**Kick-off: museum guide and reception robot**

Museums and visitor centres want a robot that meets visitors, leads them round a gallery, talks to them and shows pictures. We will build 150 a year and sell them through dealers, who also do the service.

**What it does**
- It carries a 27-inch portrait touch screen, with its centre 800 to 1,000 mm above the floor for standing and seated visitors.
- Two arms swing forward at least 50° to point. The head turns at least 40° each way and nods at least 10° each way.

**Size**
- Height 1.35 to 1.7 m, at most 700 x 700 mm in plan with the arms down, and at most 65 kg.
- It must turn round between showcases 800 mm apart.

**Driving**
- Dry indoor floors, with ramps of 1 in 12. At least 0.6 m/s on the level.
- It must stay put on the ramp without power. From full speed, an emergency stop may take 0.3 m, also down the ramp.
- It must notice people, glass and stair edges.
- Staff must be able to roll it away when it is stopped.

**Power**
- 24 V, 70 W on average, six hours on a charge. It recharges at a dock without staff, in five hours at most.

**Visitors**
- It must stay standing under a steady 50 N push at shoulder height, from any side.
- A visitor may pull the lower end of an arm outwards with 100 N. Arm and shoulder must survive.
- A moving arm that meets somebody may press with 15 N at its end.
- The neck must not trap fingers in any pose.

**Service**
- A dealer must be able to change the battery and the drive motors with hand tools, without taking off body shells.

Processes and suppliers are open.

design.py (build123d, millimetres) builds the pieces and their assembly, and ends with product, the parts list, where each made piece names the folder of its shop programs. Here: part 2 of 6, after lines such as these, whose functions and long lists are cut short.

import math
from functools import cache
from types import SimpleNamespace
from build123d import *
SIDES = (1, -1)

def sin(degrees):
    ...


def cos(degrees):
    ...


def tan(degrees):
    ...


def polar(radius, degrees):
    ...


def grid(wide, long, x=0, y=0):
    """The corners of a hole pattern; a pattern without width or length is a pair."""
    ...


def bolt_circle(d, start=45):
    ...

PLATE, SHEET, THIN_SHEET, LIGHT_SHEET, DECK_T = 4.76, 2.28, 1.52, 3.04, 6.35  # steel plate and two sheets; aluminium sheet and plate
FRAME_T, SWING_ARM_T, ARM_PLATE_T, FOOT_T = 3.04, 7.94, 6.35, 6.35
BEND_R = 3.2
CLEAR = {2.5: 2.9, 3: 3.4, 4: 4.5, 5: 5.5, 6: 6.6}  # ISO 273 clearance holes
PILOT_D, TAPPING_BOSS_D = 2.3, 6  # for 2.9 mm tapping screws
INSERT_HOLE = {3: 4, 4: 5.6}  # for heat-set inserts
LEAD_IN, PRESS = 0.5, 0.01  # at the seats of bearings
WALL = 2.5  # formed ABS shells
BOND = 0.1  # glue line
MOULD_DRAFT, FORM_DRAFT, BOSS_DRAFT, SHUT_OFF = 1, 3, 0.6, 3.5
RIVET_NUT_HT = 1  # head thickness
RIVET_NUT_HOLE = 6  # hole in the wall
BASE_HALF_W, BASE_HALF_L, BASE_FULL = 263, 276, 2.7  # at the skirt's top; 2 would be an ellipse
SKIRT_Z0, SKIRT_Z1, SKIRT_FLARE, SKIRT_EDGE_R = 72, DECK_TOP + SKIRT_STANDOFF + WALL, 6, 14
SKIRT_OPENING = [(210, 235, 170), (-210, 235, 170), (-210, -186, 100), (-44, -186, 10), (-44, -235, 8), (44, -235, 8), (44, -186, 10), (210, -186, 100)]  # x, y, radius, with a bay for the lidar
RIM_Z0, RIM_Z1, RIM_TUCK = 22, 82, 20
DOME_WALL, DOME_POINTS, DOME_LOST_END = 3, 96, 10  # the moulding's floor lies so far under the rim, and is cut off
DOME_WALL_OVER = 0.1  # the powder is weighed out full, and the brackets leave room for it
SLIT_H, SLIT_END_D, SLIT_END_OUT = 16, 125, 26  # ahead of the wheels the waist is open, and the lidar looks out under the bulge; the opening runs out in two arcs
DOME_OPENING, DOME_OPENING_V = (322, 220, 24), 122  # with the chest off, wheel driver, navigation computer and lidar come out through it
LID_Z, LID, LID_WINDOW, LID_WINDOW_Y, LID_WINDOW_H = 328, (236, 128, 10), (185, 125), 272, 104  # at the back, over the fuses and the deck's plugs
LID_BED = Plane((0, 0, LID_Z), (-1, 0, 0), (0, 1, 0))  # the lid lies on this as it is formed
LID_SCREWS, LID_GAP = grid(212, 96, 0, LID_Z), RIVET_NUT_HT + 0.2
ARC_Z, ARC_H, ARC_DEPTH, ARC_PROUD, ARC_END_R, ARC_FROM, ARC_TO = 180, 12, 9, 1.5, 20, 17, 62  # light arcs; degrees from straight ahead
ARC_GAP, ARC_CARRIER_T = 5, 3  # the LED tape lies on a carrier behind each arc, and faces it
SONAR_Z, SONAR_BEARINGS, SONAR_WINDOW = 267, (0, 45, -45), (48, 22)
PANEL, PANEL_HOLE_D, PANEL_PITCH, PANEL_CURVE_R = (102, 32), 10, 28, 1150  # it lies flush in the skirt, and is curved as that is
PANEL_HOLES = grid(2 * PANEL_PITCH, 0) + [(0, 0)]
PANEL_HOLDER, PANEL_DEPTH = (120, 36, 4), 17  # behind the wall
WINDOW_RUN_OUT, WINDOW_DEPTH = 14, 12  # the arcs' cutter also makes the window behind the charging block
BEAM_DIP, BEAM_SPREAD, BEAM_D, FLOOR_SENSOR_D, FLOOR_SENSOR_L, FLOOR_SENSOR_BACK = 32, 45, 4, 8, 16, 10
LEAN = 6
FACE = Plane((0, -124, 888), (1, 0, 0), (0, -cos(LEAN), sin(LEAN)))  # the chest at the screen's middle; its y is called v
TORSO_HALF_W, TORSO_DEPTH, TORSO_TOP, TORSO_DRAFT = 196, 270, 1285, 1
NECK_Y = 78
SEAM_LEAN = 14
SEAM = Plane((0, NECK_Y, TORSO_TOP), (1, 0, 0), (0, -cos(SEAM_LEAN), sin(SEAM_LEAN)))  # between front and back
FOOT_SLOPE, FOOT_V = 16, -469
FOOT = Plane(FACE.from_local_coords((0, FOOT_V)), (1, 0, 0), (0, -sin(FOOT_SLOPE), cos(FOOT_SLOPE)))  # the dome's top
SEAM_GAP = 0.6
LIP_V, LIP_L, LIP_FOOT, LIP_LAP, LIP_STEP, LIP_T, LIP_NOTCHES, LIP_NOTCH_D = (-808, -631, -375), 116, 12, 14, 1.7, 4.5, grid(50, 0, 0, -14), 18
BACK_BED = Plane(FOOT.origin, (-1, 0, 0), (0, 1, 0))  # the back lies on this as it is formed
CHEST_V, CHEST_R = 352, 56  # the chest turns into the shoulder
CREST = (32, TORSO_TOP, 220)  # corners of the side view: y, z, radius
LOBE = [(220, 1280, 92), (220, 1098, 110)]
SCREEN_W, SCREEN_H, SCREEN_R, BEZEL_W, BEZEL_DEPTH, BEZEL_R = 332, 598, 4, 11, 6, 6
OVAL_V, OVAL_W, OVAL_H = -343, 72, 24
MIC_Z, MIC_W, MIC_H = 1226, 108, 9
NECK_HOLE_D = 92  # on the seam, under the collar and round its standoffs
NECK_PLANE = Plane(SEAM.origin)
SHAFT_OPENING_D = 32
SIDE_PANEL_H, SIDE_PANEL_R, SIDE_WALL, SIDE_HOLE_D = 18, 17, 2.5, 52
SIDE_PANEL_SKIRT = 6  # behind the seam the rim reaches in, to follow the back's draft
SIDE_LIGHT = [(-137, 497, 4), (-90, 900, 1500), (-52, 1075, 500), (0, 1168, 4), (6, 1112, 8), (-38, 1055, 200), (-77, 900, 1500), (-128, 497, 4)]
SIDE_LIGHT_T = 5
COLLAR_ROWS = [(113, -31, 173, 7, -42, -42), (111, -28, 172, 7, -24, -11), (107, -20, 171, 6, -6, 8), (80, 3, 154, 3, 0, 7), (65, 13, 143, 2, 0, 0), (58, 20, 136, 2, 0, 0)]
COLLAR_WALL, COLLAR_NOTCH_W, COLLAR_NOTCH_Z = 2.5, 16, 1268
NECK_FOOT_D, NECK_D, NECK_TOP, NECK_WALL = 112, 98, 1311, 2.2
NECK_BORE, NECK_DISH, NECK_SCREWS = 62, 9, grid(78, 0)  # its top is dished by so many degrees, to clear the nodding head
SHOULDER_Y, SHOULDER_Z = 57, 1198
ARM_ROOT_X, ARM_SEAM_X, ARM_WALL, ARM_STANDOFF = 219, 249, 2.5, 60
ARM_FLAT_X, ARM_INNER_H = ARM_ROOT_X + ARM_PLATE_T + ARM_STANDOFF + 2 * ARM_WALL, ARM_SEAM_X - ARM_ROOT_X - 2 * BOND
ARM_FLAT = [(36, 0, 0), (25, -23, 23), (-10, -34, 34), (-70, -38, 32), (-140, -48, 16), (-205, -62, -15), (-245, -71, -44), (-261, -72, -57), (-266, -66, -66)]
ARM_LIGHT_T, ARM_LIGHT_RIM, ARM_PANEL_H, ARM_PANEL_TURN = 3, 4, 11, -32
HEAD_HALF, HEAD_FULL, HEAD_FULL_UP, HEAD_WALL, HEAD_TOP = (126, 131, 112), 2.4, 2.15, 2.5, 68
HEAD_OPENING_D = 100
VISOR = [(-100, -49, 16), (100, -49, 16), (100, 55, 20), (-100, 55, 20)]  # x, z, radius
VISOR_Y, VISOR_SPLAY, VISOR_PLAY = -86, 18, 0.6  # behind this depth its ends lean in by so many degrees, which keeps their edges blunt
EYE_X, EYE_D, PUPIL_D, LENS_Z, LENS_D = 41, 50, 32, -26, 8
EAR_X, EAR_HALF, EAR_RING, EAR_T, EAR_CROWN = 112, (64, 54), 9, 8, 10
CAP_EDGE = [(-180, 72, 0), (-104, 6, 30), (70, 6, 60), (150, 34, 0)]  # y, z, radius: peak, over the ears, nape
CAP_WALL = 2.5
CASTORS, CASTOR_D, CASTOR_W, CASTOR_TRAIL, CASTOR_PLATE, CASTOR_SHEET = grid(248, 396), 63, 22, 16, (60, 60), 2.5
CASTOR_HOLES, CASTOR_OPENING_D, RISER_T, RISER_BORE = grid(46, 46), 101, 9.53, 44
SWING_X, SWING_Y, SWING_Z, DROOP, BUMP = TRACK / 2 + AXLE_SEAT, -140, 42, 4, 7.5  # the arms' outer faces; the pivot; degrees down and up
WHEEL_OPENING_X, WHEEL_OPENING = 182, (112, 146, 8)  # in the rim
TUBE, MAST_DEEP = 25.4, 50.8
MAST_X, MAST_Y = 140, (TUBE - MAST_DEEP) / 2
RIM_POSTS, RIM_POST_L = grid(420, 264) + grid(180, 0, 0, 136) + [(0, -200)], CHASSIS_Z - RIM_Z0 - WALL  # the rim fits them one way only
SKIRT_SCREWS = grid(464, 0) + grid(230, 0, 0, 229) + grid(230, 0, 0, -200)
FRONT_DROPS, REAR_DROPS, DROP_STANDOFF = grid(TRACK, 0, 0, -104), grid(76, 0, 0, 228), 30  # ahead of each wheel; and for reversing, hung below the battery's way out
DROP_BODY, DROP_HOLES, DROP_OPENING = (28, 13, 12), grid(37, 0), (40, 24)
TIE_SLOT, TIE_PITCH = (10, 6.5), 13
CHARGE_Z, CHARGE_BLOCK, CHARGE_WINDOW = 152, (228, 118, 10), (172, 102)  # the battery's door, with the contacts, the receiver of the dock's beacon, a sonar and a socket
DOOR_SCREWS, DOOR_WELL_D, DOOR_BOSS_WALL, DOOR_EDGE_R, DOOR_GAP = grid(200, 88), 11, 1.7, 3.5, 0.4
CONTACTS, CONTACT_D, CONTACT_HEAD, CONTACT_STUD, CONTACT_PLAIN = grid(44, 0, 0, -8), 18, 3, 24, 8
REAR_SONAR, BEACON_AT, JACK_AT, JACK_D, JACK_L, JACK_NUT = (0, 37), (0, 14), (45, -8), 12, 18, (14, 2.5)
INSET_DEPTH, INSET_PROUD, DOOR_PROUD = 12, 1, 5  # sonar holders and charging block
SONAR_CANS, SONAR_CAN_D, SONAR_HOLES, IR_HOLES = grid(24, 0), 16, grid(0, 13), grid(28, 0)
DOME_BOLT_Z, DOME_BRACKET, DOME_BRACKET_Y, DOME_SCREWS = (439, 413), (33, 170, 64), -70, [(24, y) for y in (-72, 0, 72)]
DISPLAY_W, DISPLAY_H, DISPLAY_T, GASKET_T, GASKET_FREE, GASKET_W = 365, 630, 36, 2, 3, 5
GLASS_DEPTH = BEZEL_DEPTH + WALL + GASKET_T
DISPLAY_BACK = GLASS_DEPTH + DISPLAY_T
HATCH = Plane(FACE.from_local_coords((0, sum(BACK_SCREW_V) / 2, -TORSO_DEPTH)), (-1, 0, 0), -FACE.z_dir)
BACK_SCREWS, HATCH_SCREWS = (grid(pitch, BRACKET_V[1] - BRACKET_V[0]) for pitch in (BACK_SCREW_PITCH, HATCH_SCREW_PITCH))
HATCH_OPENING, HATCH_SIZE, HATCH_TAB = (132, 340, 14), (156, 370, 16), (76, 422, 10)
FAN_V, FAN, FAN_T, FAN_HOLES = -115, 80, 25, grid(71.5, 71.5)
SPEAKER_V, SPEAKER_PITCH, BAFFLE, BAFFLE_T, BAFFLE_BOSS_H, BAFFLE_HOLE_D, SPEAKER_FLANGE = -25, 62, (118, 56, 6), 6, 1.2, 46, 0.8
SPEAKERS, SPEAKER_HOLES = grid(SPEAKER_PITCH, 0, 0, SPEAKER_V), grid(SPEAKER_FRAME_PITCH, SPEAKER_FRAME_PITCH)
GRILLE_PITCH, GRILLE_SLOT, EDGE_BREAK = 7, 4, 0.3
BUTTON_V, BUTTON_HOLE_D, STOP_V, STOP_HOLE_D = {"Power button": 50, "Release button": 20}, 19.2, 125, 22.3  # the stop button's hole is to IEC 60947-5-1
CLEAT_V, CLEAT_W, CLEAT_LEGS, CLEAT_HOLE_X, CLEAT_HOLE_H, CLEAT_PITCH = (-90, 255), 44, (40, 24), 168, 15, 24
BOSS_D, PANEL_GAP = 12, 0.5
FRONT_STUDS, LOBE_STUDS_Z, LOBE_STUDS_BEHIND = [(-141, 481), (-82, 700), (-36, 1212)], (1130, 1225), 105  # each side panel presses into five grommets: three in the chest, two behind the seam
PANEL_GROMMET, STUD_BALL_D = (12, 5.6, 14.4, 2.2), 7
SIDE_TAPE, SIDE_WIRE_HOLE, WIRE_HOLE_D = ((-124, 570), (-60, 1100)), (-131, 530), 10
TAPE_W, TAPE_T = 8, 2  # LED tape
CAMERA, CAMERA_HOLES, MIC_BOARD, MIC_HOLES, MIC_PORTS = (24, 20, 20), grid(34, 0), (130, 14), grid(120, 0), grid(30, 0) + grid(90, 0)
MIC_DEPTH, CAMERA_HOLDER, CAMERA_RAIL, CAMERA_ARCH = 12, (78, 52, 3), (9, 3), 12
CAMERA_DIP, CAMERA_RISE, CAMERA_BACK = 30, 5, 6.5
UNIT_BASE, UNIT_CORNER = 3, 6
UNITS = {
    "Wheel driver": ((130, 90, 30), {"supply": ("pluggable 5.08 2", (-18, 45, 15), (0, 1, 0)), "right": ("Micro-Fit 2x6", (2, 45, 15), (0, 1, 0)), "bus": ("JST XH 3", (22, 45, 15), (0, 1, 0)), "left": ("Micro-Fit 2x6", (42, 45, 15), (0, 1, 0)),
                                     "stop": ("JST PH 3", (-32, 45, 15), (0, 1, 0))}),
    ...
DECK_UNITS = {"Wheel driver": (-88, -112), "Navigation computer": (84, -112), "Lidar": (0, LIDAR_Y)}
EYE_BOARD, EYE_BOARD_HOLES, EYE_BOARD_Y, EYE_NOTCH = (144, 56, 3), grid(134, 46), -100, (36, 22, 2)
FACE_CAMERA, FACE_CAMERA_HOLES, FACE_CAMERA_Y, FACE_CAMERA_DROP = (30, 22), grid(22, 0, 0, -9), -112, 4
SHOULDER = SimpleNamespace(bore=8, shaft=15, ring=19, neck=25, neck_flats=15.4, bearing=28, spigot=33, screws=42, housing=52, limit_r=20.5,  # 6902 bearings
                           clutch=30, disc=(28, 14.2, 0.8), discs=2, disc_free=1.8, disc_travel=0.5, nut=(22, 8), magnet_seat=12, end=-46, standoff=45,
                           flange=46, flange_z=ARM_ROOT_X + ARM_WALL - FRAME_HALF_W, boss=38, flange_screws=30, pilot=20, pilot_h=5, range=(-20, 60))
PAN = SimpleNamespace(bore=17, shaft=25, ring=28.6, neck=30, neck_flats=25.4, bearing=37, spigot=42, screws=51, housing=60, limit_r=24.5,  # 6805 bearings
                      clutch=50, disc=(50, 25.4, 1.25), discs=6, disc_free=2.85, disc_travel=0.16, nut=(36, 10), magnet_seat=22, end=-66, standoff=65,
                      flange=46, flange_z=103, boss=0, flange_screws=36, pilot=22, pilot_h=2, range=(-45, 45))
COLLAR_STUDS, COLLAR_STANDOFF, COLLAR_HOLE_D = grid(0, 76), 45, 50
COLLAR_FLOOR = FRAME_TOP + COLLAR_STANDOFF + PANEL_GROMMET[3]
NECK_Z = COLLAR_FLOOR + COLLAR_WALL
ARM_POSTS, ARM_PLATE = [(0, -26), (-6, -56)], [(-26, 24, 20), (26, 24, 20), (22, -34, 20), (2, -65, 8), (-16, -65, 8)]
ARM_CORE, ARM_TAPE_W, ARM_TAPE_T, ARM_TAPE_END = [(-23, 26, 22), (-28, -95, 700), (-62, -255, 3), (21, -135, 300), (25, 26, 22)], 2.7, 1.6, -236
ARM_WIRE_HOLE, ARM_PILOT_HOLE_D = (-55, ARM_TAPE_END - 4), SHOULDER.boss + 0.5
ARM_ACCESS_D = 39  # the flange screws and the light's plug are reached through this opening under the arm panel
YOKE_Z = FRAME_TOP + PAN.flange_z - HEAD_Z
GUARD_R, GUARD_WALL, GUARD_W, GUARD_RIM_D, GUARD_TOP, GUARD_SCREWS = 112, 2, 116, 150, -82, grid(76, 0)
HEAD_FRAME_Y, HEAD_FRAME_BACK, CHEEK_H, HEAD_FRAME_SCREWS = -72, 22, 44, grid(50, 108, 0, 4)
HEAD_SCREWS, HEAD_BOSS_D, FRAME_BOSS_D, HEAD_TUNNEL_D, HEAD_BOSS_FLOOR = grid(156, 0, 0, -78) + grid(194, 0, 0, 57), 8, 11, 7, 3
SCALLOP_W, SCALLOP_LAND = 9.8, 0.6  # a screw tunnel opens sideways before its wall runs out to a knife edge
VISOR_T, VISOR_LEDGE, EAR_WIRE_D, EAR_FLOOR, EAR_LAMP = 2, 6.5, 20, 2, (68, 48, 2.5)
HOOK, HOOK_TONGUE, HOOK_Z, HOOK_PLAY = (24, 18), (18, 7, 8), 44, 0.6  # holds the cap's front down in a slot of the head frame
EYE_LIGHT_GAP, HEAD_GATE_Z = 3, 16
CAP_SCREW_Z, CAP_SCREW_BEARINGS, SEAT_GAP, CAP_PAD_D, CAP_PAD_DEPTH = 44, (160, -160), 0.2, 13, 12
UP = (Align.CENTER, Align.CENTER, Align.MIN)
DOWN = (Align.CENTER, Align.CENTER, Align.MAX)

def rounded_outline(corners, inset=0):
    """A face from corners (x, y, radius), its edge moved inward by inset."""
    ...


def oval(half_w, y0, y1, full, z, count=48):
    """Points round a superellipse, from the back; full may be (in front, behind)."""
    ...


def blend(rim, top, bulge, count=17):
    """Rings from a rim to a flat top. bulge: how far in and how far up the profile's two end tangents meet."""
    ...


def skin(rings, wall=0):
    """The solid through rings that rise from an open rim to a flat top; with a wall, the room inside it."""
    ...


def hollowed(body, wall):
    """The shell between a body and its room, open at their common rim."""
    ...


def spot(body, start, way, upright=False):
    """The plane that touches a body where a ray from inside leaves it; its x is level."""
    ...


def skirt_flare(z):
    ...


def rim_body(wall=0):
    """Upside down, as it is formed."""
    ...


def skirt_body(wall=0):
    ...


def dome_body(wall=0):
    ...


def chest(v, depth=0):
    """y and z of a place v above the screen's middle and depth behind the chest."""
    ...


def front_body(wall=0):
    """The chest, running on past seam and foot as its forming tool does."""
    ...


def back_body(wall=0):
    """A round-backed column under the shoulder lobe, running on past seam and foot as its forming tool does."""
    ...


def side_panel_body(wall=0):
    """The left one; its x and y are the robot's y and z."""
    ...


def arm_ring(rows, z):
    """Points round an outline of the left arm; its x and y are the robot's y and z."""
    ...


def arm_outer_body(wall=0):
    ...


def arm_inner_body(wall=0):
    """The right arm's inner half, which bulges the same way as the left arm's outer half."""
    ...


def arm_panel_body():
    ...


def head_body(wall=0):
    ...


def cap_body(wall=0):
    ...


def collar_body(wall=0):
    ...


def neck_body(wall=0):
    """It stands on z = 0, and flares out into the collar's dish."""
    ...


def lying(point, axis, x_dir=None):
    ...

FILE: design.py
def sideways(side, x, y=0, z=0):
    """The plane at (x, y, z) that faces the robot's left (1) or right (-1); its y is up."""
    return Plane((x, y, z), (0, side, 0), (side, 0, 0))


def flank(side, draft=TORSO_DRAFT):
    """The outside of the chest's drafted side wall, with the robot's y (times side) and z as its coordinates; the back's has the opposite draft."""
    normal = Vector(side * cos(draft), 0, 0) + SEAM.z_dir * sin(draft)
    x = TORSO_HALF_W + SEAM.origin.dot(SEAM.z_dir) * tan(draft)
    return Plane((side * x, 0, 0), Vector(0, 0, 1).cross(normal), normal)


def on_flank(side, points, draft=TORSO_DRAFT):
    """Places y and z in the coordinates of a flank."""
    return [tuple(flank(side, draft).to_local_coords(Vector(side * (TORSO_HALF_W - 2 * WALL), y, z)))[:2] for y, z in points]


def lip_plane(side, v):
    """On the inside of the chest's side wall, where it meets the seam; its y points to the back."""
    wall = flank(side).offset(-WALL)
    return Plane(wall.intersect(Axis(SEAM.from_local_coords((0, v)), (1, 0, 0))), SEAM.y_dir * side, -wall.z_dir)


def lobe_studs():
    return [(NECK_Y - (TORSO_TOP - z) * tan(SEAM_LEAN) + LOBE_STUDS_BEHIND / cos(SEAM_LEAN), z) for z in LOBE_STUDS_Z]


def lobe_holes(side):
    return flank(side, -TORSO_DRAFT), on_flank(side, lobe_studs(), -TORSO_DRAFT), PANEL_GROMMET[0]


def camera_planes():
    """In the camera holder: the backs of the two depth cameras."""
    return [Plane(Pos(side * CAMERA_HOLES[1][0], side * CAMERA_RISE, -CAMERA_BACK) * Rot(LEAN + side * CAMERA_DIP, 0, 0)).offset(-CAMERA[2]) for side in SIDES]


def swung(y, z, angle):
    """Where a point of the swing axle is drawn, which comes to y and z when the axle has swung up by that angle."""
    arm = Vector(y - SWING_Y, z - SWING_Z).rotate(Axis.Z, -angle)
    return SWING_Y + arm.X, SWING_Z + arm.Y


def cleat_screws(end):
    """y and z of the lower (-1) or upper (1) screw of each shell bracket."""
    return [chest(v + end * CLEAT_PITCH / 2, DISPLAY_BACK + CLEAT_HOLE_H) for v in CLEAT_V]


@cache
def sonar_spots():
    return [spot(dome_body(), (0, 0, SONAR_Z), (sin(b), -cos(b), 0), upright=True) for b in SONAR_BEARINGS]


def skirt_spot(z, way):
    """The plane that touches the skirt's front (-1) or back (1)."""
    return Plane((0, way * (BASE_HALF_L + skirt_flare(z)), z), (-way, 0, 0), (0, way * (SKIRT_Z1 - SKIRT_Z0), SKIRT_FLARE))


def behind_panel(depth):
    """All that lies deeper than this behind the sensor panel's face, which touches z = 0."""
    return Solid.make_cylinder(PANEL_CURVE_R - depth, 2 * PANEL[0], Plane((0, -PANEL[0], -PANEL_CURVE_R), (1, 0, 0), (0, 1, 0)))


def beams():
    """The planes at which the floor sensors' beams pass the middle of the sensor panel's wall."""
    spreads = [BEAM_SPREAD * x / PANEL_PITCH for x, _ in PANEL_HOLES]
    return [lying((*at, -WALL / 2), (sin(b) * cos(BEAM_DIP), -sin(BEAM_DIP), cos(b) * cos(BEAM_DIP)), (cos(b), 0, -sin(b))) for at, b in zip(PANEL_HOLES, spreads)]


@cache
def mic_spot():
    return spot(front_body(), (0, 0, MIC_Z), (0, -1, 0))


@cache
def cap_spots():
    return [spot(cap_body(), (0, 0, CAP_SCREW_Z), (sin(b), -cos(b), 0)) for b in CAP_SCREW_BEARINGS]


@cache
def lid_spots():
    """On the dome, under the heads of the lid's rivet nuts."""
    return [spot(dome_body(), (x, 0, z), (0, 1, 0)) for x, z in LID_SCREWS]


@cache
def door_spots():
    """On the skirt, under the heads of the battery door's rivet nuts."""
    return [spot(skirt_body(), (x, 0, CHARGE_Z + z), (0, 1, 0)) for x, z in DOOR_SCREWS]


def cap_seats():
    """The tops of two pads on the back of the head, which carry the cap's rivet nuts."""
    return [plane.offset(-CAP_WALL - SEAT_GAP - RIVET_NUT_HT) for plane in cap_spots()]


def nut_holes(seats):
    return [pin for seat in seats for pin in pins(seat, [(0, 0)], RIVET_NUT_HOLE, -2 * WALL, 1)]


def dome_bracket_plane(side):
    """Where the dome's ceiling meets the outer face of a mast post."""
    z = FOOT.origin.Z + (DOME_BRACKET_Y - FOOT.origin.Y) * tan(FOOT_SLOPE) - (DOME_WALL + DOME_WALL_OVER) / cos(FOOT_SLOPE)
    return Plane((side * (MAST_X + TUBE / 2), DOME_BRACKET_Y, z), (side, 0, 0), FOOT.z_dir)


def arc_point(bearing, proud=0):
    """A point on the skirt at the height of the light arcs."""
    wide, long = (half + skirt_flare(ARC_Z) + proud for half in (BASE_HALF_W, BASE_HALF_L))
    r = (abs(sin(bearing) / wide) ** BASE_FULL + abs(cos(bearing) / long) ** BASE_FULL) ** (-1 / BASE_FULL)
    return Vector(r * sin(bearing), -r * cos(bearing))


def arc_window(side):
    """The plane through the two ends of a light arc, and the distance between them."""
    a, b = arc_point(side * ARC_FROM), arc_point(side * ARC_TO)
    return Plane((a + b) / 2 + Vector(0, 0, ARC_Z), (b - a) * side, (b - a).cross(Vector(0, 0, side))), (b - a).length


def pins(plane, points, d, z0, z1):
    """Cylinders for holes or bosses, from z0 to z1 over a plane."""
    return [Solid.make_cylinder(d / 2, z1 - z0, Plane(plane.from_local_coords((*p, z0)), plane.x_dir, plane.z_dir)) for p in points]


def cones(plane, points, d, z0, z1, draft=BOSS_DRAFT):
    """Moulded bosses or holes, which widen by their draft from d at z0."""
    return [Solid.make_cone(d / 2, d / 2 + (z1 - z0) * tan(draft), z1 - z0, Plane(plane.from_local_coords((*p, z0)), plane.x_dir, plane.z_dir)) for p in points]


def other_hand(piece):
    with BuildPart() as other:
        mirror(piece, Plane.YZ)
    return other.part


# ---------------------------------------------------------------- base shells


def rim_openings():
    with BuildSketch() as openings:  # for castors, wheels and drop sensors
        with Locations(CASTORS):
            Circle(CASTOR_OPENING_D / 2)
        with Locations(grid(2 * WHEEL_OPENING_X, 0)):
            RectangleRounded(*WHEEL_OPENING)
        with Locations(FRONT_DROPS + REAR_DROPS):
            SlotOverall(*DROP_OPENING)
    return openings.sketch


def make_bottom_rim():
    floor = Plane.XY.offset(RIM_Z1 - RIM_Z0)
    with BuildPart() as rim:
        add(hollowed(rim_body, WALL))
        extrude(floor * rim_openings(), 5 * WALL, both=True, mode=Mode.SUBTRACT)
        add(pins(floor, RIM_POSTS, CLEAR[6], -2 * WALL, 1), mode=Mode.SUBTRACT)
    return rim.part


def door_plane():
    """The tips of the bosses inside the charging block."""
    return skirt_spot(CHARGE_Z, 1).offset(DOOR_PROUD - INSET_DEPTH)


def window_track():
    """The two ends of the cutter's way across the battery's window."""
    return grid(CHARGE_WINDOW[0] - 2 * WINDOW_RUN_OUT, 0, 0, skirt_spot(CHARGE_Z, 1).offset(ARC_END_R - WINDOW_DEPTH).origin.Y)


def arc_track(proud, beyond=0):
    """A line round the skirt's left front corner."""
    points = [arc_point(ARC_FROM - beyond + (ARC_TO - ARC_FROM + 2 * beyond) * k / 8, proud) for k in range(9)]
    return Wire([Edge.make_three_point_arc(*points[k:k + 3]) for k in range(0, 8, 2)])


def arc_slot(inset=0):
    """What a side-and-face cutter sweeps along the light arc."""
    return Face(arc_track(ARC_END_R - ARC_DEPTH).offset_2d(ARC_END_R - inset))


def make_skirt():
    slot = Solid.extrude(Pos(0, 0, ARC_Z - ARC_H / 2 - BOND) * arc_slot(), (0, 0, ARC_H + 2 * BOND))
    with BuildPart() as skirt:
        add(hollowed(skirt_body, WALL))
        with BuildSketch(Plane.XY.offset(SKIRT_Z1)):
            add(rounded_outline(SKIRT_OPENING))
        extrude(amount=2 * WALL, both=True, mode=Mode.SUBTRACT)
        with BuildSketch(Plane.XZ), Locations((0, ARC_Z)):
            SlotOverall(*PANEL)
        extrude(amount=2 * BASE_HALF_L, mode=Mode.SUBTRACT)
        with BuildSketch(Plane.XY.offset(CHARGE_Z)):
            end = window_track()[1]
            SlotCenterPoint((0, end[1]), end, 2 * ARC_END_R)
        extrude(amount=CHARGE_WINDOW[1] / 2, both=True, mode=Mode.SUBTRACT)
        add([slot, slot.mirror(Plane.YZ)] + pins(Plane.XY, SKIRT_SCREWS, CLEAR[4], SKIRT_Z1 - 2 * WALL, SKIRT_Z1 + 1), mode=Mode.SUBTRACT)
        add(nut_holes(door_spots()), mode=Mode.SUBTRACT)
    return skirt.part


def make_dome():
    with BuildPart() as dome:
        add(hollowed(dome_body, DOME_WALL))
        split(bisect_by=Plane.XY.offset(SKIRT_Z1 + SEAM_GAP))
        with BuildSketch(Plane.XY.offset(SKIRT_Z1)):
            Rectangle(2 * (BASE_HALF_W + SLIT_END_OUT), 2 * BASE_HALF_L, align=(Align.CENTER, Align.MAX))
            with Locations(grid(2 * (BASE_HALF_W + SLIT_END_OUT), 0)):
                Circle(SLIT_END_D / 2)
        extrude(amount=SLIT_H, mode=Mode.SUBTRACT)
        with BuildSketch(*sonar_spots()):
            SlotOverall(*SONAR_WINDOW)
        extrude(amount=INSET_DEPTH, both=True, mode=Mode.SUBTRACT)
        with BuildSketch(FOOT), Locations((0, DOME_OPENING_V)):
            RectangleRounded(*DOME_OPENING)
        extrude(amount=2 * DOME_WALL, both=True, mode=Mode.SUBTRACT)
        add([pin for side in SIDES for pin in pins(dome_bracket_plane(side), DOME_SCREWS, CLEAR[4], -1, 2 * DOME_WALL)], mode=Mode.SUBTRACT)
        with BuildSketch(Plane((0, LID_WINDOW_Y, LID_Z))):
            SlotOverall(*LID_WINDOW)
            Rectangle(*LID_WINDOW, align=(Align.CENTER, Align.MIN))
        extrude(amount=LID_WINDOW_H / 2, both=True, mode=Mode.SUBTRACT)
        add(nut_holes(lid_spots()), mode=Mode.SUBTRACT)
    return dome.part


def make_fuse_lid():
    with BuildPart() as standing:
        with BuildSketch(LID_BED):
            RectangleRounded(*LID)
        extrude(amount=2 * BASE_HALF_L)
        add(dome_body(-LID_GAP - WALL), mode=Mode.INTERSECT)
        add(dome_body(-LID_GAP), mode=Mode.SUBTRACT)
        add([pin for plane in lid_spots() for pin in pins(plane, [(0, 0)], CLEAR[5], 0, 2 * WALL)], mode=Mode.SUBTRACT)
    with BuildPart() as lid, Locations(LID_BED.location.inverse()):
        add(standing.part)
    return lid.part


def arc_sector(beyond):
    edge = arc_track(ARC_PROUD, beyond)
    return Face(Wire([*edge.edges(), Edge.make_line(edge @ 1, (0, 0)), Edge.make_line((0, 0), edge @ 0)]))


def make_light_arc():
    with BuildPart() as arc:
        extrude(arc_slot(BOND), ARC_H / 2, both=True)
        extrude(arc_sector(5), ARC_H, both=True, mode=Mode.INTERSECT)
    return arc.part


def make_arc_tape_carrier():
    """A rail behind the light arc, on a foot at each end."""
    with BuildPart() as room:
        extrude(arc_slot(-ARC_GAP), ARC_H, both=True)
        extrude(arc_sector(-1), ARC_H, both=True, mode=Mode.INTERSECT)
    with BuildPart() as carrier:
        extrude(arc_slot(-ARC_GAP - ARC_CARRIER_T), ARC_H / 2, both=True)
        extrude(arc_slot(BOND / 2), ARC_H, both=True, mode=Mode.SUBTRACT)
        extrude(arc_sector(0.2), ARC_H, both=True, mode=Mode.INTERSECT)
        add(room.part, mode=Mode.SUBTRACT)
    return carrier.part


def make_arc_led_tape():
    """Its back is the hollow side, on the carrier."""
    with BuildPart() as tape:
        extrude(arc_slot(BOND / 2 - ARC_GAP), TAPE_W / 2, both=True)
        extrude(arc_slot(TAPE_T - ARC_GAP), ARC_H, both=True, mode=Mode.SUBTRACT)
        extrude(arc_sector(-1.5), ARC_H, both=True, mode=Mode.INTERSECT)
    return tape.part


def make_sonar_holder():
    with BuildPart() as holder:
        with BuildSketch():
            SlotOverall(*(size - 2 * BOND for size in SONAR_WINDOW))
        extrude(amount=INSET_DEPTH)
        chamfer(holder.edges().group_by(Axis.Z)[-1], LEAD_IN)
        add(pins(Plane.XY, SONAR_CANS, SONAR_CAN_D + 0.5, 0, INSET_DEPTH) + pins(Plane.XY, SONAR_HOLES, PILOT_D, 0, INSET_DEPTH - 2), mode=Mode.SUBTRACT)
    return holder.part


def panel_blank():
    with BuildSketch() as blank:
        SlotOverall(*(size - 4 * BOND for size in PANEL))
        with Locations(PANEL_HOLES):
            Circle(PANEL_HOLE_D / 2, mode=Mode.SUBTRACT)
    return blank.sketch


def make_sensor_panel():
    with BuildPart() as panel:
        extrude(panel_blank(), 3 * WALL, both=True)
        add(behind_panel(0), mode=Mode.INTERSECT)
        add(behind_panel(WALL), mode=Mode.SUBTRACT)
    return panel.part


def make_floor_sensor_holder():
    """It laps the skirt's window from inside, and is the ledge on which the sensor panel lies"""
    with BuildPart() as holder:
        with BuildSketch():
            RectangleRounded(*PANEL_HOLDER)
        extrude(amount=-PANEL_DEPTH)
        add(behind_panel(WALL + 2 * BOND), mode=Mode.INTERSECT)
        add(skirt_spot(ARC_Z, -1).offset(BOND).location.inverse() * skirt_body(WALL), mode=Mode.INTERSECT)
        for beam in beams():  # each sensor is bonded in against a shoulder
            add(pins(beam, [(0, 0)], BEAM_D, -2 * FLOOR_SENSOR_BACK, BEAM_D) + pins(beam, [(0, 0)], FLOOR_SENSOR_D + 2 * BOND, -2 * PANEL_DEPTH, -FLOOR_SENSOR_BACK), mode=Mode.SUBTRACT)
    return holder.part


def door_body(wall=0):
    with BuildPart() as body:
        with BuildSketch(Plane.XY.offset(-INSET_DEPTH)):
            RectangleRounded(CHARGE_BLOCK[0] - 2 * wall, CHARGE_BLOCK[1] - 2 * wall, CHARGE_BLOCK[2] - wall)
        extrude(amount=2 * INSET_DEPTH - wall, taper=MOULD_DRAFT)
        fillet(body.edges().group_by(Axis.Z)[-1], DOOR_EDGE_R - 0.85 * wall)
    return body.part


def door_bed():
    """The skirt's curve, which the charging block's rim follows."""
    wide, long = (half + skirt_flare(CHARGE_Z) for half in (BASE_HALF_W, BASE_HALF_L))
    curve = [(x, INSET_DEPTH - DOOR_PROUD + DOOR_GAP - long + long * (1 - abs(x / wide) ** BASE_FULL) ** (1 / BASE_FULL)) for x in range(-150, 151, 25)]
    with BuildPart() as bed:
        with BuildSketch(Plane.XZ):
            with BuildLine():
                Spline(curve)
                Polyline(curve[0], (curve[0][0], -long), (curve[-1][0], -long), curve[-1])
            make_face()
        extrude(amount=CHARGE_BLOCK[1], both=True)
    return bed.part


def door_wells(share=0):
    """The sunk seats of the four screws, square to the skirt; with a share of 1, the outside of their walls."""
    wells = []
    for plane in door_spots():
        seat = Plane(door_plane().location.inverse() * plane.offset(RIVET_NUT_HT + WALL).location)
        well = cones(Plane.XY, [(seat.origin.X, seat.origin.Y)], DOOR_WELL_D + 2 * share * DOOR_BOSS_WALL, -INSET_DEPTH, INSET_DEPTH - share, MOULD_DRAFT)[0]
        wells.append(well.split(seat.offset(-share * WALL)))
    return wells


def make_charging_block():
    pilots, ceiling = spread([BEACON_AT], IR_HOLES) + spread([REAR_SONAR], SONAR_HOLES), INSET_DEPTH - WALL
    with BuildPart() as block:
        add(door_body())
        add([door_body(WALL), door_bed()], mode=Mode.SUBTRACT)
        add(door_wells(1))
        add(door_wells(), mode=Mode.SUBTRACT)
        for points, d, top in ((pilots, PILOT_D, ceiling), (CONTACTS, CLEAR[5], INSET_DEPTH), ([JACK_AT], JACK_D + 0.6, INSET_DEPTH)):
            add(cones(Plane.XY, points, d + 2 * DOOR_BOSS_WALL, 0, ceiling))
            add(cones(Plane.XY, points, d + 0.1, 0, top, -BOSS_DRAFT), mode=Mode.SUBTRACT)
        screws = [tuple(door_plane().to_local_coords(plane.offset(RIVET_NUT_HT + WALL / 2).origin))[:2] for plane in door_spots()]
        for points, d in ((spread([BEACON_AT], PANEL_HOLES), PANEL_HOLE_D), (spread([REAR_SONAR], SONAR_CANS), SONAR_CAN_D + 0.5), (screws, CLEAR[5])):
            with Locations(points):
                Hole(d / 2)
    return block.part


# ---------------------------------------------------------------- torso shells


def neck_opening():
    return pins(NECK_PLANE, [(0, 0)], NECK_HOLE_D, -20, 1)


def shaft_openings():
    return pins(Plane.YZ, [(SHOULDER_Y, SHOULDER_Z)], SHAFT_OPENING_D, -2 * TORSO_HALF_W, 2 * TORSO_HALF_W)


def flank_holes(side):
    """Places and diameter of the holes in the chest's side wall"""
    return [(on_flank(side, cleat_screws(-1) + cleat_screws(1)), CLEAR[4]), (on_flank(side, FRONT_STUDS), PANEL_GROMMET[0]),
            (on_flank(side, [SIDE_WIRE_HOLE]), WIRE_HOLE_D), (on_flank(side, [(SHOULDER_Y, SHOULDER_Z)]), SHAFT_OPENING_D)]


def make_torso_front():
    """It lies on its seam, as it is formed."""
    with BuildPart() as standing:
        add(front_body())
        add(front_body(WALL), mode=Mode.SUBTRACT)
        split(bisect_by=SEAM.offset(SEAM_GAP / 2))
        split(bisect_by=FOOT.offset(SEAM_GAP))
        with BuildSketch(FACE):
            RectangleRounded(SCREEN_W, SCREEN_H, SCREEN_R)
            with Locations((0, OVAL_V)):
                SlotOverall(OVAL_W, OVAL_H)
        with BuildSketch(mic_spot()):
            SlotOverall(MIC_W, MIC_H)
        extrude(amount=GLASS_DEPTH, both=True, mode=Mode.SUBTRACT)
        add(neck_opening(), mode=Mode.SUBTRACT)
        add([pin for side in SIDES for points, d in flank_holes(side) for pin in pins(flank(side), points, d, -2 * WALL, 1)], mode=Mode.SUBTRACT)
    with BuildPart() as front, Locations(SEAM.location.inverse()):
        add(standing.part)
    return front.part


def make_torso_back():
    with BuildPart() as standing:
        add(back_body())
        add(back_body(WALL), mode=Mode.SUBTRACT)
        split(bisect_by=SEAM.offset(-SEAM_GAP / 2), keep=Keep.BOTTOM)
        split(bisect_by=FOOT.offset(SEAM_GAP))
        with BuildSketch(HATCH):
            RectangleRounded(*HATCH_OPENING)
            with Locations(BACK_SCREWS + HATCH_SCREWS):
                Circle(CLEAR[5] / 2)
        extrude(amount=2 * WALL, both=True, mode=Mode.SUBTRACT)
        with Locations((0, NECK_Y + SEAM_GAP / 2, TORSO_TOP)):  # the top edge is sawn square
            Box(4 * TORSO_HALF_W, 20, 20, align=(Align.CENTER, Align.MAX, Align.CENTER), mode=Mode.SUBTRACT)
        add(neck_opening() + shaft_openings() + [pin for side in SIDES for pin in pins(*lobe_holes(side), -2 * WALL, 1)], mode=Mode.SUBTRACT)
    with BuildPart() as back, Locations(BACK_BED.location.inverse()):
        add(standing.part)
    return back.part


def make_seam_lip():
    """The seam runs along x, and the chest's wall lies under z = 0. Its tip is a ramp for the back, and its notches clear the grommets."""
    with BuildPart() as lip:
        with BuildSketch(Plane.YZ):
            Polygon((-LIP_FOOT, 0), (-SEAM_GAP, 0), (-SEAM_GAP, LIP_STEP), (LIP_LAP - 6, LIP_STEP), (LIP_LAP, LIP_T - 1.2), (LIP_LAP, LIP_T), (-LIP_FOOT, LIP_T), align=None)
        extrude(amount=LIP_L / 2, both=True)
        with Locations(LIP_NOTCHES):
            Hole(LIP_NOTCH_D / 2)
    return lip.part


def make_hatch():
    with BuildPart() as hatch:
        with BuildSketch():
            RectangleRounded(*HATCH_SIZE)
            RectangleRounded(*HATCH_TAB)
            for (x, y), d in [((0, FAN_V), FAN - 6)] + [(p, BAFFLE_HOLE_D - 2) for p in SPEAKERS]:  # grilles
                for row in range(-int(d / 2 / GRILLE_PITCH - 0.3), int(d / 2 / GRILLE_PITCH - 0.3) + 1):
                    with Locations((x, y + row * GRILLE_PITCH)):
                        SlotOverall(round(2 * math.sqrt((d / 2) ** 2 - (row * GRILLE_PITCH) ** 2)), GRILLE_SLOT, mode=Mode.SUBTRACT)
        extrude(amount=THIN_SHEET)
        chamfer(hatch.edges().group_by(Axis.Z)[-1], EDGE_BREAK)
        for points, d in ((HATCH_SCREWS, CLEAR[5]), (spread([(0, FAN_V)], FAN_HOLES), CLEAR[4]), (spread(SPEAKERS, SPEAKER_HOLES), CLEAR[3]), ([(0, v) for v in BUTTON_V.values()], BUTTON_HOLE_D), ([(0, STOP_V)], STOP_HOLE_D)):
            with Locations(points):
                Hole(d / 2)
    return hatch.part


def make_speaker_baffle():
    """Holds both cones clear of the grille."""
    with BuildPart() as baffle:
        with BuildSketch(), Locations((0, SPEAKER_V)):
            RectangleRounded(*BAFFLE)
        extrude(amount=BAFFLE_T - BAFFLE_BOSS_H)
        add(pins(Plane.XY, spread(SPEAKERS, SPEAKER_HOLES), 6.4, 0, BAFFLE_T))
        for points, d in ((SPEAKERS, BAFFLE_HOLE_D), (spread(SPEAKERS, SPEAKER_HOLES), CLEAR[3])):
            with Locations(points):
                Hole(d / 2)
    return baffle.part


def lobe_seat(side):
    """In a side panel: the plane of its rim behind the seam."""
    return Plane(flank(side).offset(PANEL_GAP).location.inverse() * flank(side, -TORSO_DRAFT).offset(PANEL_GAP).location)

@cache
def make_left_side_panel():
    with BuildPart() as torso:
        Box(3 * TORSO_TOP, 3 * TORSO_TOP, 2 * SIDE_PANEL_SKIRT, align=DOWN)
        split(bisect_by=lobe_seat(1), keep=Keep.BOTTOM)
    with BuildPart() as panel:
        add(hollowed(side_panel_body, SIDE_WALL))
        add(torso.part, mode=Mode.SUBTRACT)
        with BuildSketch():
            add(rounded_outline(SIDE_LIGHT))
            with Locations((SHOULDER_Y, SHOULDER_Z)):
                Circle(SIDE_HOLE_D / 2)
        extrude(amount=2 * SIDE_PANEL_H, mode=Mode.SUBTRACT)
    return panel.part


def make_right_side_panel():
    return other_hand(make_left_side_panel())


def make_side_light():
    with BuildPart() as light:
        extrude(rounded_outline(SIDE_LIGHT, BOND), SIDE_LIGHT_T)
    return light.part


def boss_foot(behind=0):
    """How far the face of a side panel's boss lies outside the chest's flank, at a distance behind the seam."""
    return PANEL_GROMMET[3] - 2 * behind * tan(TORSO_DRAFT)


def stud_boss(foot):
    with BuildPart() as boss:
        Cylinder(BOSS_D / 2, PANEL_GAP + SIDE_PANEL_H - SIDE_WALL - BOND - foot, align=UP)
        Cylinder(INSERT_HOLE[4] / 2, 10, align=UP, mode=Mode.SUBTRACT)
    return boss.part


def make_panel_boss():
    return stud_boss(boss_foot())


def make_lobe_boss():
    return stud_boss(boss_foot(LOBE_STUDS_BEHIND))


def make_screen_gasket():
    with BuildPart() as gasket:
        with BuildSketch():
            RectangleRounded(SCREEN_W + 2 + 2 * GASKET_W, SCREEN_H + 2 + 2 * GASKET_W, SCREEN_R + GASKET_W)
            RectangleRounded(SCREEN_W + 2, SCREEN_H + 2, SCREEN_R, mode=Mode.SUBTRACT)
        extrude(amount=GASKET_FREE)
    return gasket.part


def make_camera_window():
    with BuildPart() as window:
        with BuildSketch():
            SlotOverall(OVAL_W - 2 * BOND, OVAL_H - 2 * BOND)
        extrude(amount=WALL)
    return window.part


def make_camera_holder():
    """Three cheeks on two rails, which lie against the chest at z = 0. An arch through the cheeks keeps the view free."""
    (wide, high, _), (rail_w, rail_t), deep = CAMERA_HOLDER, CAMERA_RAIL, 2 * CAMERA[2]
    with BuildPart() as holder:
        with BuildSketch():
            RectangleRounded(*CAMERA_HOLDER)
        extrude(amount=-deep)
        for back in camera_planes():
            split(bisect_by=back)
            add(pins(back, CAMERA_HOLES, PILOT_D, 0, 9), mode=Mode.SUBTRACT)
        with Locations(CAMERA_HOLES):
            Box(CAMERA[0] + 1, high - 2 * rail_w, deep, align=DOWN, mode=Mode.SUBTRACT)
            with Locations((0, 0, -rail_t)):
                Box(CAMERA[0] + 1, high, deep, align=DOWN, mode=Mode.SUBTRACT)
        with BuildSketch(Plane.YZ):
            RegularPolygon(CAMERA_ARCH, 4)
        extrude(amount=wide, both=True, mode=Mode.SUBTRACT)
    return holder.part


def make_microphone_insert():
    with BuildPart() as insert:
        with BuildSketch():
            RectangleRounded(*MIC_BOARD, 3)
        extrude(amount=MIC_DEPTH - WALL - 0.8)
        with BuildSketch():
            SlotOverall(MIC_W - 2 * BOND, MIC_H - 2 * BOND)
        extrude(amount=MIC_DEPTH - 0.5)
        add(pins(Plane.XY, MIC_PORTS, 2.5, 0, MIC_DEPTH) + pins(Plane.XY, MIC_HOLES, PILOT_D, 0, MIC_DEPTH), mode=Mode.SUBTRACT)
    return insert.part


def shoulders():
    """What the collar's lower edge follows."""
    with BuildPart() as torso:
        with BuildSketch(Plane.YZ):
            add(rounded_outline([(*chest(0), 0), (*chest(CHEST_V), CHEST_R), CREST, LOBE[0], (LOBE[0][0], FACE.origin.Z, 0)], -SEAM_GAP))
        extrude(amount=TORSO_HALF_W, both=True)
    return torso.part


def collar_notch():
    """In the middle of the collar's front edge."""
    with BuildPart() as notch:
        with BuildSketch(Plane.XZ.offset(-COLLAR_ROWS[1][1])), Locations((0, COLLAR_NOTCH_Z)):
            Trapezoid(COLLAR_NOTCH_W + 4, COLLAR_NOTCH_W, 75, align=(Align.CENTER, Align.MAX))
        extrude(amount=4 * COLLAR_WALL, both=True)
    return notch.part


def make_collar():
    well = Plane((0, NECK_Y, COLLAR_FLOOR))
    with BuildPart() as collar:
        add(hollowed(collar_body, COLLAR_WALL))
        add([shoulders(), collar_notch()], mode=Mode.SUBTRACT)
        for points, d in (([(0, 0)], COLLAR_HOLE_D), (COLLAR_STUDS, PANEL_GROMMET[0]), (NECK_SCREWS, CLEAR[3])):
            add(pins(well, points, d, -1, COLLAR_WALL + 1), mode=Mode.SUBTRACT)
    return collar.part


def make_neck():
    with BuildPart() as bosses:  # screwed to the collar from below
        add(cones(Plane.XY, NECK_SCREWS, TAPPING_BOSS_D, 0, NECK_TOP - NECK_Z))
        add(neck_body(NECK_WALL / 2), mode=Mode.INTERSECT)
        add(cones(Plane.XY, NECK_SCREWS, PILOT_D + 0.1, 0, NECK_TOP - NECK_Z, -BOSS_DRAFT), mode=Mode.SUBTRACT)
    with BuildPart() as neck:
        add(neck_body())
        add(neck_body(NECK_WALL), mode=Mode.SUBTRACT)
        Hole(NECK_BORE / 2)
        add(bosses.part)
    return neck.part


# ---------------------------------------------------------------- arms


@cache
def make_left_arm_outer():
    flat = Plane.XY.offset(ARM_FLAT_X - ARM_SEAM_X)
    with BuildPart() as half:
        add(hollowed(arm_outer_body, ARM_WALL))
        with BuildSketch(flat):
            Circle(ARM_ACCESS_D / 2)
            with Locations(ARM_WIRE_HOLE):
                Circle(WIRE_HOLE_D / 2)
            with Locations(ARM_POSTS):
                Circle(CLEAR[4] / 2)
        extrude(amount=2 * ARM_WALL, both=True, mode=Mode.SUBTRACT)
    return half.part


def make_right_arm_outer():
    return other_hand(make_left_arm_outer())


@cache
def make_right_arm_inner():
    seat = Plane.XY.offset(ARM_INNER_H)
    with BuildPart() as half:
        add(hollowed(arm_inner_body, ARM_WALL))
        with BuildSketch(seat):
            Circle(ARM_PILOT_HOLE_D / 2)
        extrude(amount=2 * ARM_WALL, both=True, mode=Mode.SUBTRACT)
    return half.part


def make_left_arm_inner():
    return other_hand(make_right_arm_inner())


def make_arm_plate():
    with BuildPart() as plate:
        with BuildSketch():
            add(rounded_outline(ARM_PLATE))
            Circle(SHOULDER.pilot / 2 + 0.15, mode=Mode.SUBTRACT)
            with Locations(bolt_circle(SHOULDER.flange_screws)):
                Circle(CLEAR[4] / 2, mode=Mode.SUBTRACT)
            with Locations(ARM_POSTS):
                Circle(4 / 2, mode=Mode.SUBTRACT)
        extrude(amount=ARM_PLATE_T)
    return plate.part


def make_arm_light():
    with BuildPart() as light:
        with BuildSketch():
            with BuildLine():
                edge = arm_ring(ARM_FLAT, 0)
                for k in range(0, len(edge), 2):
                    ThreePointArc(edge[k - 2], edge[k - 1], edge[k])
            make_face()
            add(rounded_outline(ARM_CORE, -TAPE_T), mode=Mode.SUBTRACT)
        extrude(amount=ARM_LIGHT_T, dir=(0, 0, 1))
    return light.part


def make_arm_light_core():
    with BuildPart() as core:
        extrude(rounded_outline(ARM_CORE), ARM_LIGHT_T)
        split(bisect_by=Plane.ZX.offset(ARM_TAPE_END + 4))  # room for the tape's lead
        Hole(ARM_ACCESS_D / 2)
        with Locations(ARM_POSTS):
            Hole(CLEAR[4] / 2)
    return core.part


def make_arm_led_tape():
    """Its back is the hollow side, on the core."""
    with BuildPart() as tape:
        with BuildSketch():
            add(rounded_outline(ARM_CORE, -ARM_TAPE_T))
            add(rounded_outline(ARM_CORE, -BOND / 2), mode=Mode.SUBTRACT)
        extrude(amount=ARM_TAPE_W / 2, both=True)
        split(bisect_by=Plane.ZX.offset(ARM_TAPE_END))
    return tape.part


@cache
def make_left_arm_panel():
    """Turned to lie across the printer's bed."""
    with BuildPart() as panel, Locations(Rot(0, 0, ARM_PANEL_TURN)):
        add(arm_panel_body())
        add(pins(Plane.XY, ARM_POSTS, 9, 0, 3), mode=Mode.SUBTRACT)  # room for the screw heads
    return panel.part


def make_right_arm_panel():
    return other_hand(make_left_arm_panel())


# ---------------------------------------------------------------- head


def visor_prism(inset=0):
    """The visor's outline, drawn out through the face with the mould's draft."""
    ends = []
    for ahead in (-50, 50):
        corners = [(x + math.copysign(1, x) * ahead * tan(VISOR_SPLAY), z, radius) for x, z, radius in VISOR]
        ends.append(Plane.XZ.offset(ahead - VISOR_Y) * rounded_outline(corners, inset - ahead * tan(MOULD_DRAFT)))
    return Solid.make_loft([end.outer_wire() for end in ends], ruled=True)


def head_half(way, wall):
    """The front (-1) or rear (1) half of the head with its drafted ear flats, a wall inside the skin."""
    with BuildPart() as half:
        with BuildSketch(Plane.XY.offset(HEAD_TOP)):
            Trapezoid(2 * (EAR_X - wall), 2 * HEAD_HALF[1], 90 - MOULD_DRAFT, rotation=90 - 90 * way, align=(Align.CENTER, Align.MIN))
        extrude(amount=-3 * HEAD_HALF[2])
        split(bisect_by=lying((0, 0, HEAD_TOP - 0.1), (0, way * sin(SHUT_OFF), cos(SHUT_OFF))), keep=Keep.BOTTOM)
        add(head_body(wall), mode=Mode.INTERSECT)
    return half.part


def parted_hole(plane, d, z0, z1):
    """A round hole that the head's seam, along the plane's x, halves. It leans there by twice the angle at which the mould's halves shut."""
    x, y = polar(d / 2, 2 * SHUT_OFF)
    with BuildPart() as hole:
        with BuildSketch(plane.offset(z0)):
            with BuildLine():
                for side in SIDES:
                    ThreePointArc((x, side * y), (0, side * d / 2), (-x, side * y))
                    Polyline((side * x, y), (side * d / 2 / cos(2 * SHUT_OFF), 0), (side * x, -y))
            make_face()
        extrude(amount=z1 - z0, dir=plane.z_dir)
    return [hole.part.solid()]


def neck_hole():
    return parted_hole(Plane.XY, HEAD_OPENING_D, -2 * HEAD_HALF[2], YOKE_Z)


def ear_holes():
    return parted_hole(Plane.ZY, EAR_WIRE_D, -2 * EAR_X, 2 * EAR_X)


def screw_tunnels(grow=0):
    """The ways to the four screws, each with the scallop at its mouth."""
    tunnels = cones(Plane.ZX, [(z, x) for x, z in HEAD_SCREWS], HEAD_TUNNEL_D + 2 * grow, HEAD_BOSS_FLOOR - grow, HEAD_HALF[1], MOULD_DRAFT)
    for x, z in HEAD_SCREWS:
        normal = spot(head_body(), (x, 0, z), (0, 1, 0)).z_dir
        outward = Vector(normal.X, 0, normal.Z).normalized()
        land = spot(head_body(), Vector(x, 0, z) + outward * (SCALLOP_W / 2 + SCALLOP_LAND), (0, 1, 0)).origin.Y
        with BuildPart() as scallop:
            with BuildSketch(Plane((x, land - grow, z), outward, (0, 1, 0))):
                SlotCenterPoint((SCALLOP_W / 2, 0), (0, 0), SCALLOP_W + 2 * grow)
            extrude(amount=HEAD_HALF[1] - land, taper=-MOULD_DRAFT)
        tunnels.append(scallop.part.solid())
    return tunnels


def cap_pads(wall=0):
    """Hollow cones under the cap's screws"""
    top, high = CAP_PAD_D / 2 - wall * tan(45 / 2), CAP_PAD_DEPTH - wall
    return [Solid.make_cone(top + high, top, high, seat.offset(-CAP_PAD_DEPTH)) for seat in cap_seats()]


def pad_holes():
    """For the cap's rivet nuts: square to each pad, and eased along the mould's pull from the middle of the wall"""
    holes = []
    for seat in cap_seats():
        with BuildPart() as hole:
            with BuildSketch(seat.offset(-HEAD_WALL / 2)) as waist:
                Circle(RIVET_NUT_HOLE / 2)
            for way in (seat.z_dir, Vector(0, 1, 0)):
                extrude(waist.sketch, 2 * HEAD_WALL, way, both=True)
        holes.append(hole.part.solid())
    return holes


def make_head_front():
    frame = Plane.XZ.offset(-HEAD_FRAME_Y)
    with BuildPart() as bosses:  # for the head frame and the rear half
        add(cones(frame, HEAD_FRAME_SCREWS, FRAME_BOSS_D, 0, HEAD_HALF[1]) + cones(Plane.XZ, HEAD_SCREWS, HEAD_BOSS_D, 0, HEAD_HALF[1]))
        add(head_half(-1, HEAD_WALL / 2), mode=Mode.INTERSECT)
    with BuildPart() as core_pins:  # for M4 and M3 inserts
        add(cones(frame, HEAD_FRAME_SCREWS, INSERT_HOLE[4] + 0.1, 0, HEAD_HALF[1], -BOSS_DRAFT) + cones(Plane.XZ, HEAD_SCREWS, INSERT_HOLE[3] + 0.1, 0, HEAD_HALF[1], -BOSS_DRAFT))
        add(head_half(-1, HEAD_WALL), mode=Mode.INTERSECT)
    with BuildPart() as ledge:
        add(visor_prism(-3))
        add(head_body(HEAD_WALL / 3), mode=Mode.INTERSECT)
        add(head_body(VISOR_T + HEAD_WALL), mode=Mode.SUBTRACT)
    with BuildPart() as shell:
        add(head_half(-1, 0))
        add(head_half(-1, HEAD_WALL), mode=Mode.SUBTRACT)
        add(bosses.part)
        add(ledge.part)
        add(visor_prism() - head_body(VISOR_T + BOND), mode=Mode.SUBTRACT)
        add(visor_prism(VISOR_LEDGE), mode=Mode.SUBTRACT)
        add(neck_hole() + list(core_pins.solids()), mode=Mode.SUBTRACT)
    return shell.part


def make_head_rear():
    with BuildPart() as bosses:
        add(cones(Plane.ZX, [(z, x) for x, z in HEAD_SCREWS], HEAD_TUNNEL_D + 4.4, 0, HEAD_HALF[1], MOULD_DRAFT))
        add(head_half(1, HEAD_WALL / 2), mode=Mode.INTERSECT)
    with BuildPart() as shell:
        add([head_half(1, 0), *cap_pads()])
        add([head_half(1, HEAD_WALL), *cap_pads(HEAD_WALL)], mode=Mode.SUBTRACT)
        add(bosses.part)
        add(neck_hole() + screw_tunnels() + pins(Plane.XZ, HEAD_SCREWS, CLEAR[3], -HEAD_BOSS_FLOOR, 0) + ear_holes() + pad_holes(), mode=Mode.SUBTRACT)
    return shell.part


def make_neck_guard():
    """A bowl about the head's centre, 1.5 mm inside the neck opening, which it keeps shut at every tilt"""
    with BuildPart() as guard:
        Sphere(GUARD_R)
        Sphere(GUARD_R - GUARD_WALL, mode=Mode.SUBTRACT)
        with Locations((0, 0, GUARD_TOP)):
            Box(GUARD_W, 2 * GUARD_R, GUARD_R, align=DOWN, mode=Mode.INTERSECT)
            Cylinder(GUARD_RIM_D / 2, GUARD_R, align=DOWN, mode=Mode.INTERSECT)
        with BuildPart():
            add(pins(Plane.XY, GUARD_SCREWS, FRAME_BOSS_D, -GUARD_R, YOKE_Z))
            Sphere(GUARD_R - GUARD_WALL / 2, mode=Mode.INTERSECT)
        add(pins(Plane.XY, [(0, 0)], PAN.flange + 2, -GUARD_R, YOKE_Z) + pins(Plane.XY, GUARD_SCREWS, PILOT_D, YOKE_Z - 10, YOKE_Z), mode=Mode.SUBTRACT)
    return guard.part


def make_cap_hook():
    with BuildPart() as hook:
        with Locations((0, HEAD_FRAME_Y + LIGHT_SHEET + 2 * HOOK_PLAY, HOOK_Z)):
            Box(*HOOK, HEAD_HALF[2], align=(Align.CENTER, Align.MIN, Align.MIN))
            Box(*HOOK_TONGUE, align=(Align.CENTER, Align.MAX, Align.MIN))
        chamfer(hook.faces().sort_by(Axis.Y)[0].edges(), 1)
        add(cap_body(CAP_WALL + BOND), mode=Mode.INTERSECT)
    return hook.part


def make_visor():
    seats = ((Plane.XZ.offset(-EYE_BOARD_Y), EYE_BOARD_HOLES), (Plane.XZ.offset(-FACE_CAMERA_Y), spread([(0, LENS_Z)], FACE_CAMERA_HOLES)))
    with BuildPart() as bosses:  # for the eye board and the camera
        add([boss for seat in seats for boss in cones(*seat, TAPPING_BOSS_D, 0, HEAD_HALF[1] / 4)])
        add(head_body(VISOR_T / 2), mode=Mode.INTERSECT)
        add([pin for seat in seats for pin in cones(*seat, PILOT_D + 0.1, 0, HEAD_HALF[1] / 4, -BOSS_DRAFT)], mode=Mode.SUBTRACT)
    with BuildPart() as visor:
        add(visor_prism(VISOR_PLAY))
        add(head_body(), mode=Mode.INTERSECT)
        add(head_body(VISOR_T), mode=Mode.SUBTRACT)
        add(bosses.part)
        add(pins(Plane.XZ, grid(2 * EYE_X, 0), EYE_D, 0, 2 * HEAD_HALF[1]) + pins(Plane.XZ, [(0, LENS_Z)], LENS_D + 0.5, 0, 2 * HEAD_HALF[1]), mode=Mode.SUBTRACT)
    return visor.part


def make_eye_ring():
    """The left one; the right one is the same piece upside down."""
    with BuildPart() as eye:
        add(pins(Plane.XZ, [(EYE_X, 0)], EYE_D - 2 * BOND, EYE_LIGHT_GAP - EYE_BOARD_Y, 2 * HEAD_HALF[1]))
        add(pins(Plane.XZ, [(EYE_X, 0)], PUPIL_D, 0, 2 * HEAD_HALF[1]), mode=Mode.SUBTRACT)
        add(head_body(), mode=Mode.INTERSECT)
    return eye.part


def make_pupil():
    with BuildPart() as pupil:
        add(pins(Plane.XZ, [(EYE_X, 0)], PUPIL_D - 2 * BOND, 0, 2 * HEAD_HALF[1]))
        add(head_body(), mode=Mode.INTERSECT)
        add(head_body(VISOR_T + HEAD_WALL), mode=Mode.SUBTRACT)
    return pupil.part


def make_ear_light():
    long = 2 * EAR_HALF[0]
    with BuildPart() as ear:
        with BuildSketch():
            Ellipse(*EAR_HALF)
        extrude(amount=EAR_T, both=True)
        fillet(ear.edges().group_by(Axis.Z)[-1], EAR_T / 2)
        with BuildSketch(Plane.XZ):  # it straddles the head's seam
            Polygon((-long, -EAR_T), (long, -EAR_T), (long, -long * tan(MOULD_DRAFT)), (0, 0), (-long, -long * tan(MOULD_DRAFT)), align=None)
        extrude(amount=long, both=True, mode=Mode.SUBTRACT)
        with BuildSketch(Plane.XY.offset(EAR_FLOOR)):
            Ellipse(*(half - EAR_RING - 4 for half in EAR_HALF))
        extrude(amount=EAR_T, mode=Mode.SUBTRACT)
        Hole(HEAD_GATE_Z + 5)  # clear of the wires and of both gate marks
    return ear.part


def make_ear_cap():
    wide, high = (half - EAR_RING for half in EAR_HALF)
    with BuildPart() as cap:
        add(skin(blend(oval(wide, -high, high, 2, 0, 24), oval(wide / 3, -high / 3, high / 3, 2, EAR_CROWN, 24), (0.3, 0.9), 6)))
    return cap.part


def cap_scrap():
    """All that lies under the cap's edge, as seen from the left."""
    return rounded_outline([(CAP_EDGE[0][0], -10, 0), (CAP_EDGE[-1][0], -10, 0), *CAP_EDGE[::-1]])


def make_cap():
    with BuildPart() as cap:
        add(hollowed(cap_body, CAP_WALL))
        extrude(Plane.YZ * cap_scrap(), 2 * HEAD_HALF[0], both=True, mode=Mode.SUBTRACT)
        add([pin for plane in cap_spots() for pin in pins(plane, [(0, 0)], CLEAR[4], -2 * CAP_WALL, 1)], mode=Mode.SUBTRACT)
    return cap.part


# ---------------------------------------------------------------- plates, brackets and mast


def bent_section(corners, t):
    """The section of a bent sheet that lies to the left of a line through corners."""
    points = [Vector(*c) for c in corners]
    ways = [(b - a).normalized() for a, b in zip(points, points[1:])]
    near, far = [], []
    for point, into, onward in zip(points, ways[:1] + ways, ways + ways[-1:]):
        turn, across = into.cross(onward).Z, Vector(0, 0, 1).cross(into + onward) * (t / (1 + into.dot(onward)))
        bent = abs(turn) > 1e-6
        near.append((point.X, point.Y, bent * (BEND_R + t * (turn > 0))))
        far.append((point.X + across.X, point.Y + across.Y, bent * (BEND_R + t * (turn < 0))))
    return rounded_outline(near + far[::-1])


def tie_slots(plane, bridges):
    """Two slots for a cable tie at each (x, y, direction of the cable)."""
    with BuildPart() as slots:
        with BuildSketch(plane), Locations([Location((x, y), turn) for x, y, turn in bridges]), Locations(grid(0, TIE_PITCH)):
            SlotOverall(*TIE_SLOT)
        extrude(amount=DECK_T + 1, both=True)
    return slots.part


def unit_holes(name, at=(0, 0)):
    wide, long, _ = UNITS[name][0]
    return grid(wide - 2 * UNIT_CORNER, long - 2 * UNIT_CORNER, *at)


def deck_screws():
    return [p for name, at in DECK_UNITS.items() for p in unit_holes(name, at)]


def spread(places, pattern):
    return [(x + u, y + v) for x, y in places for u, v in pattern]
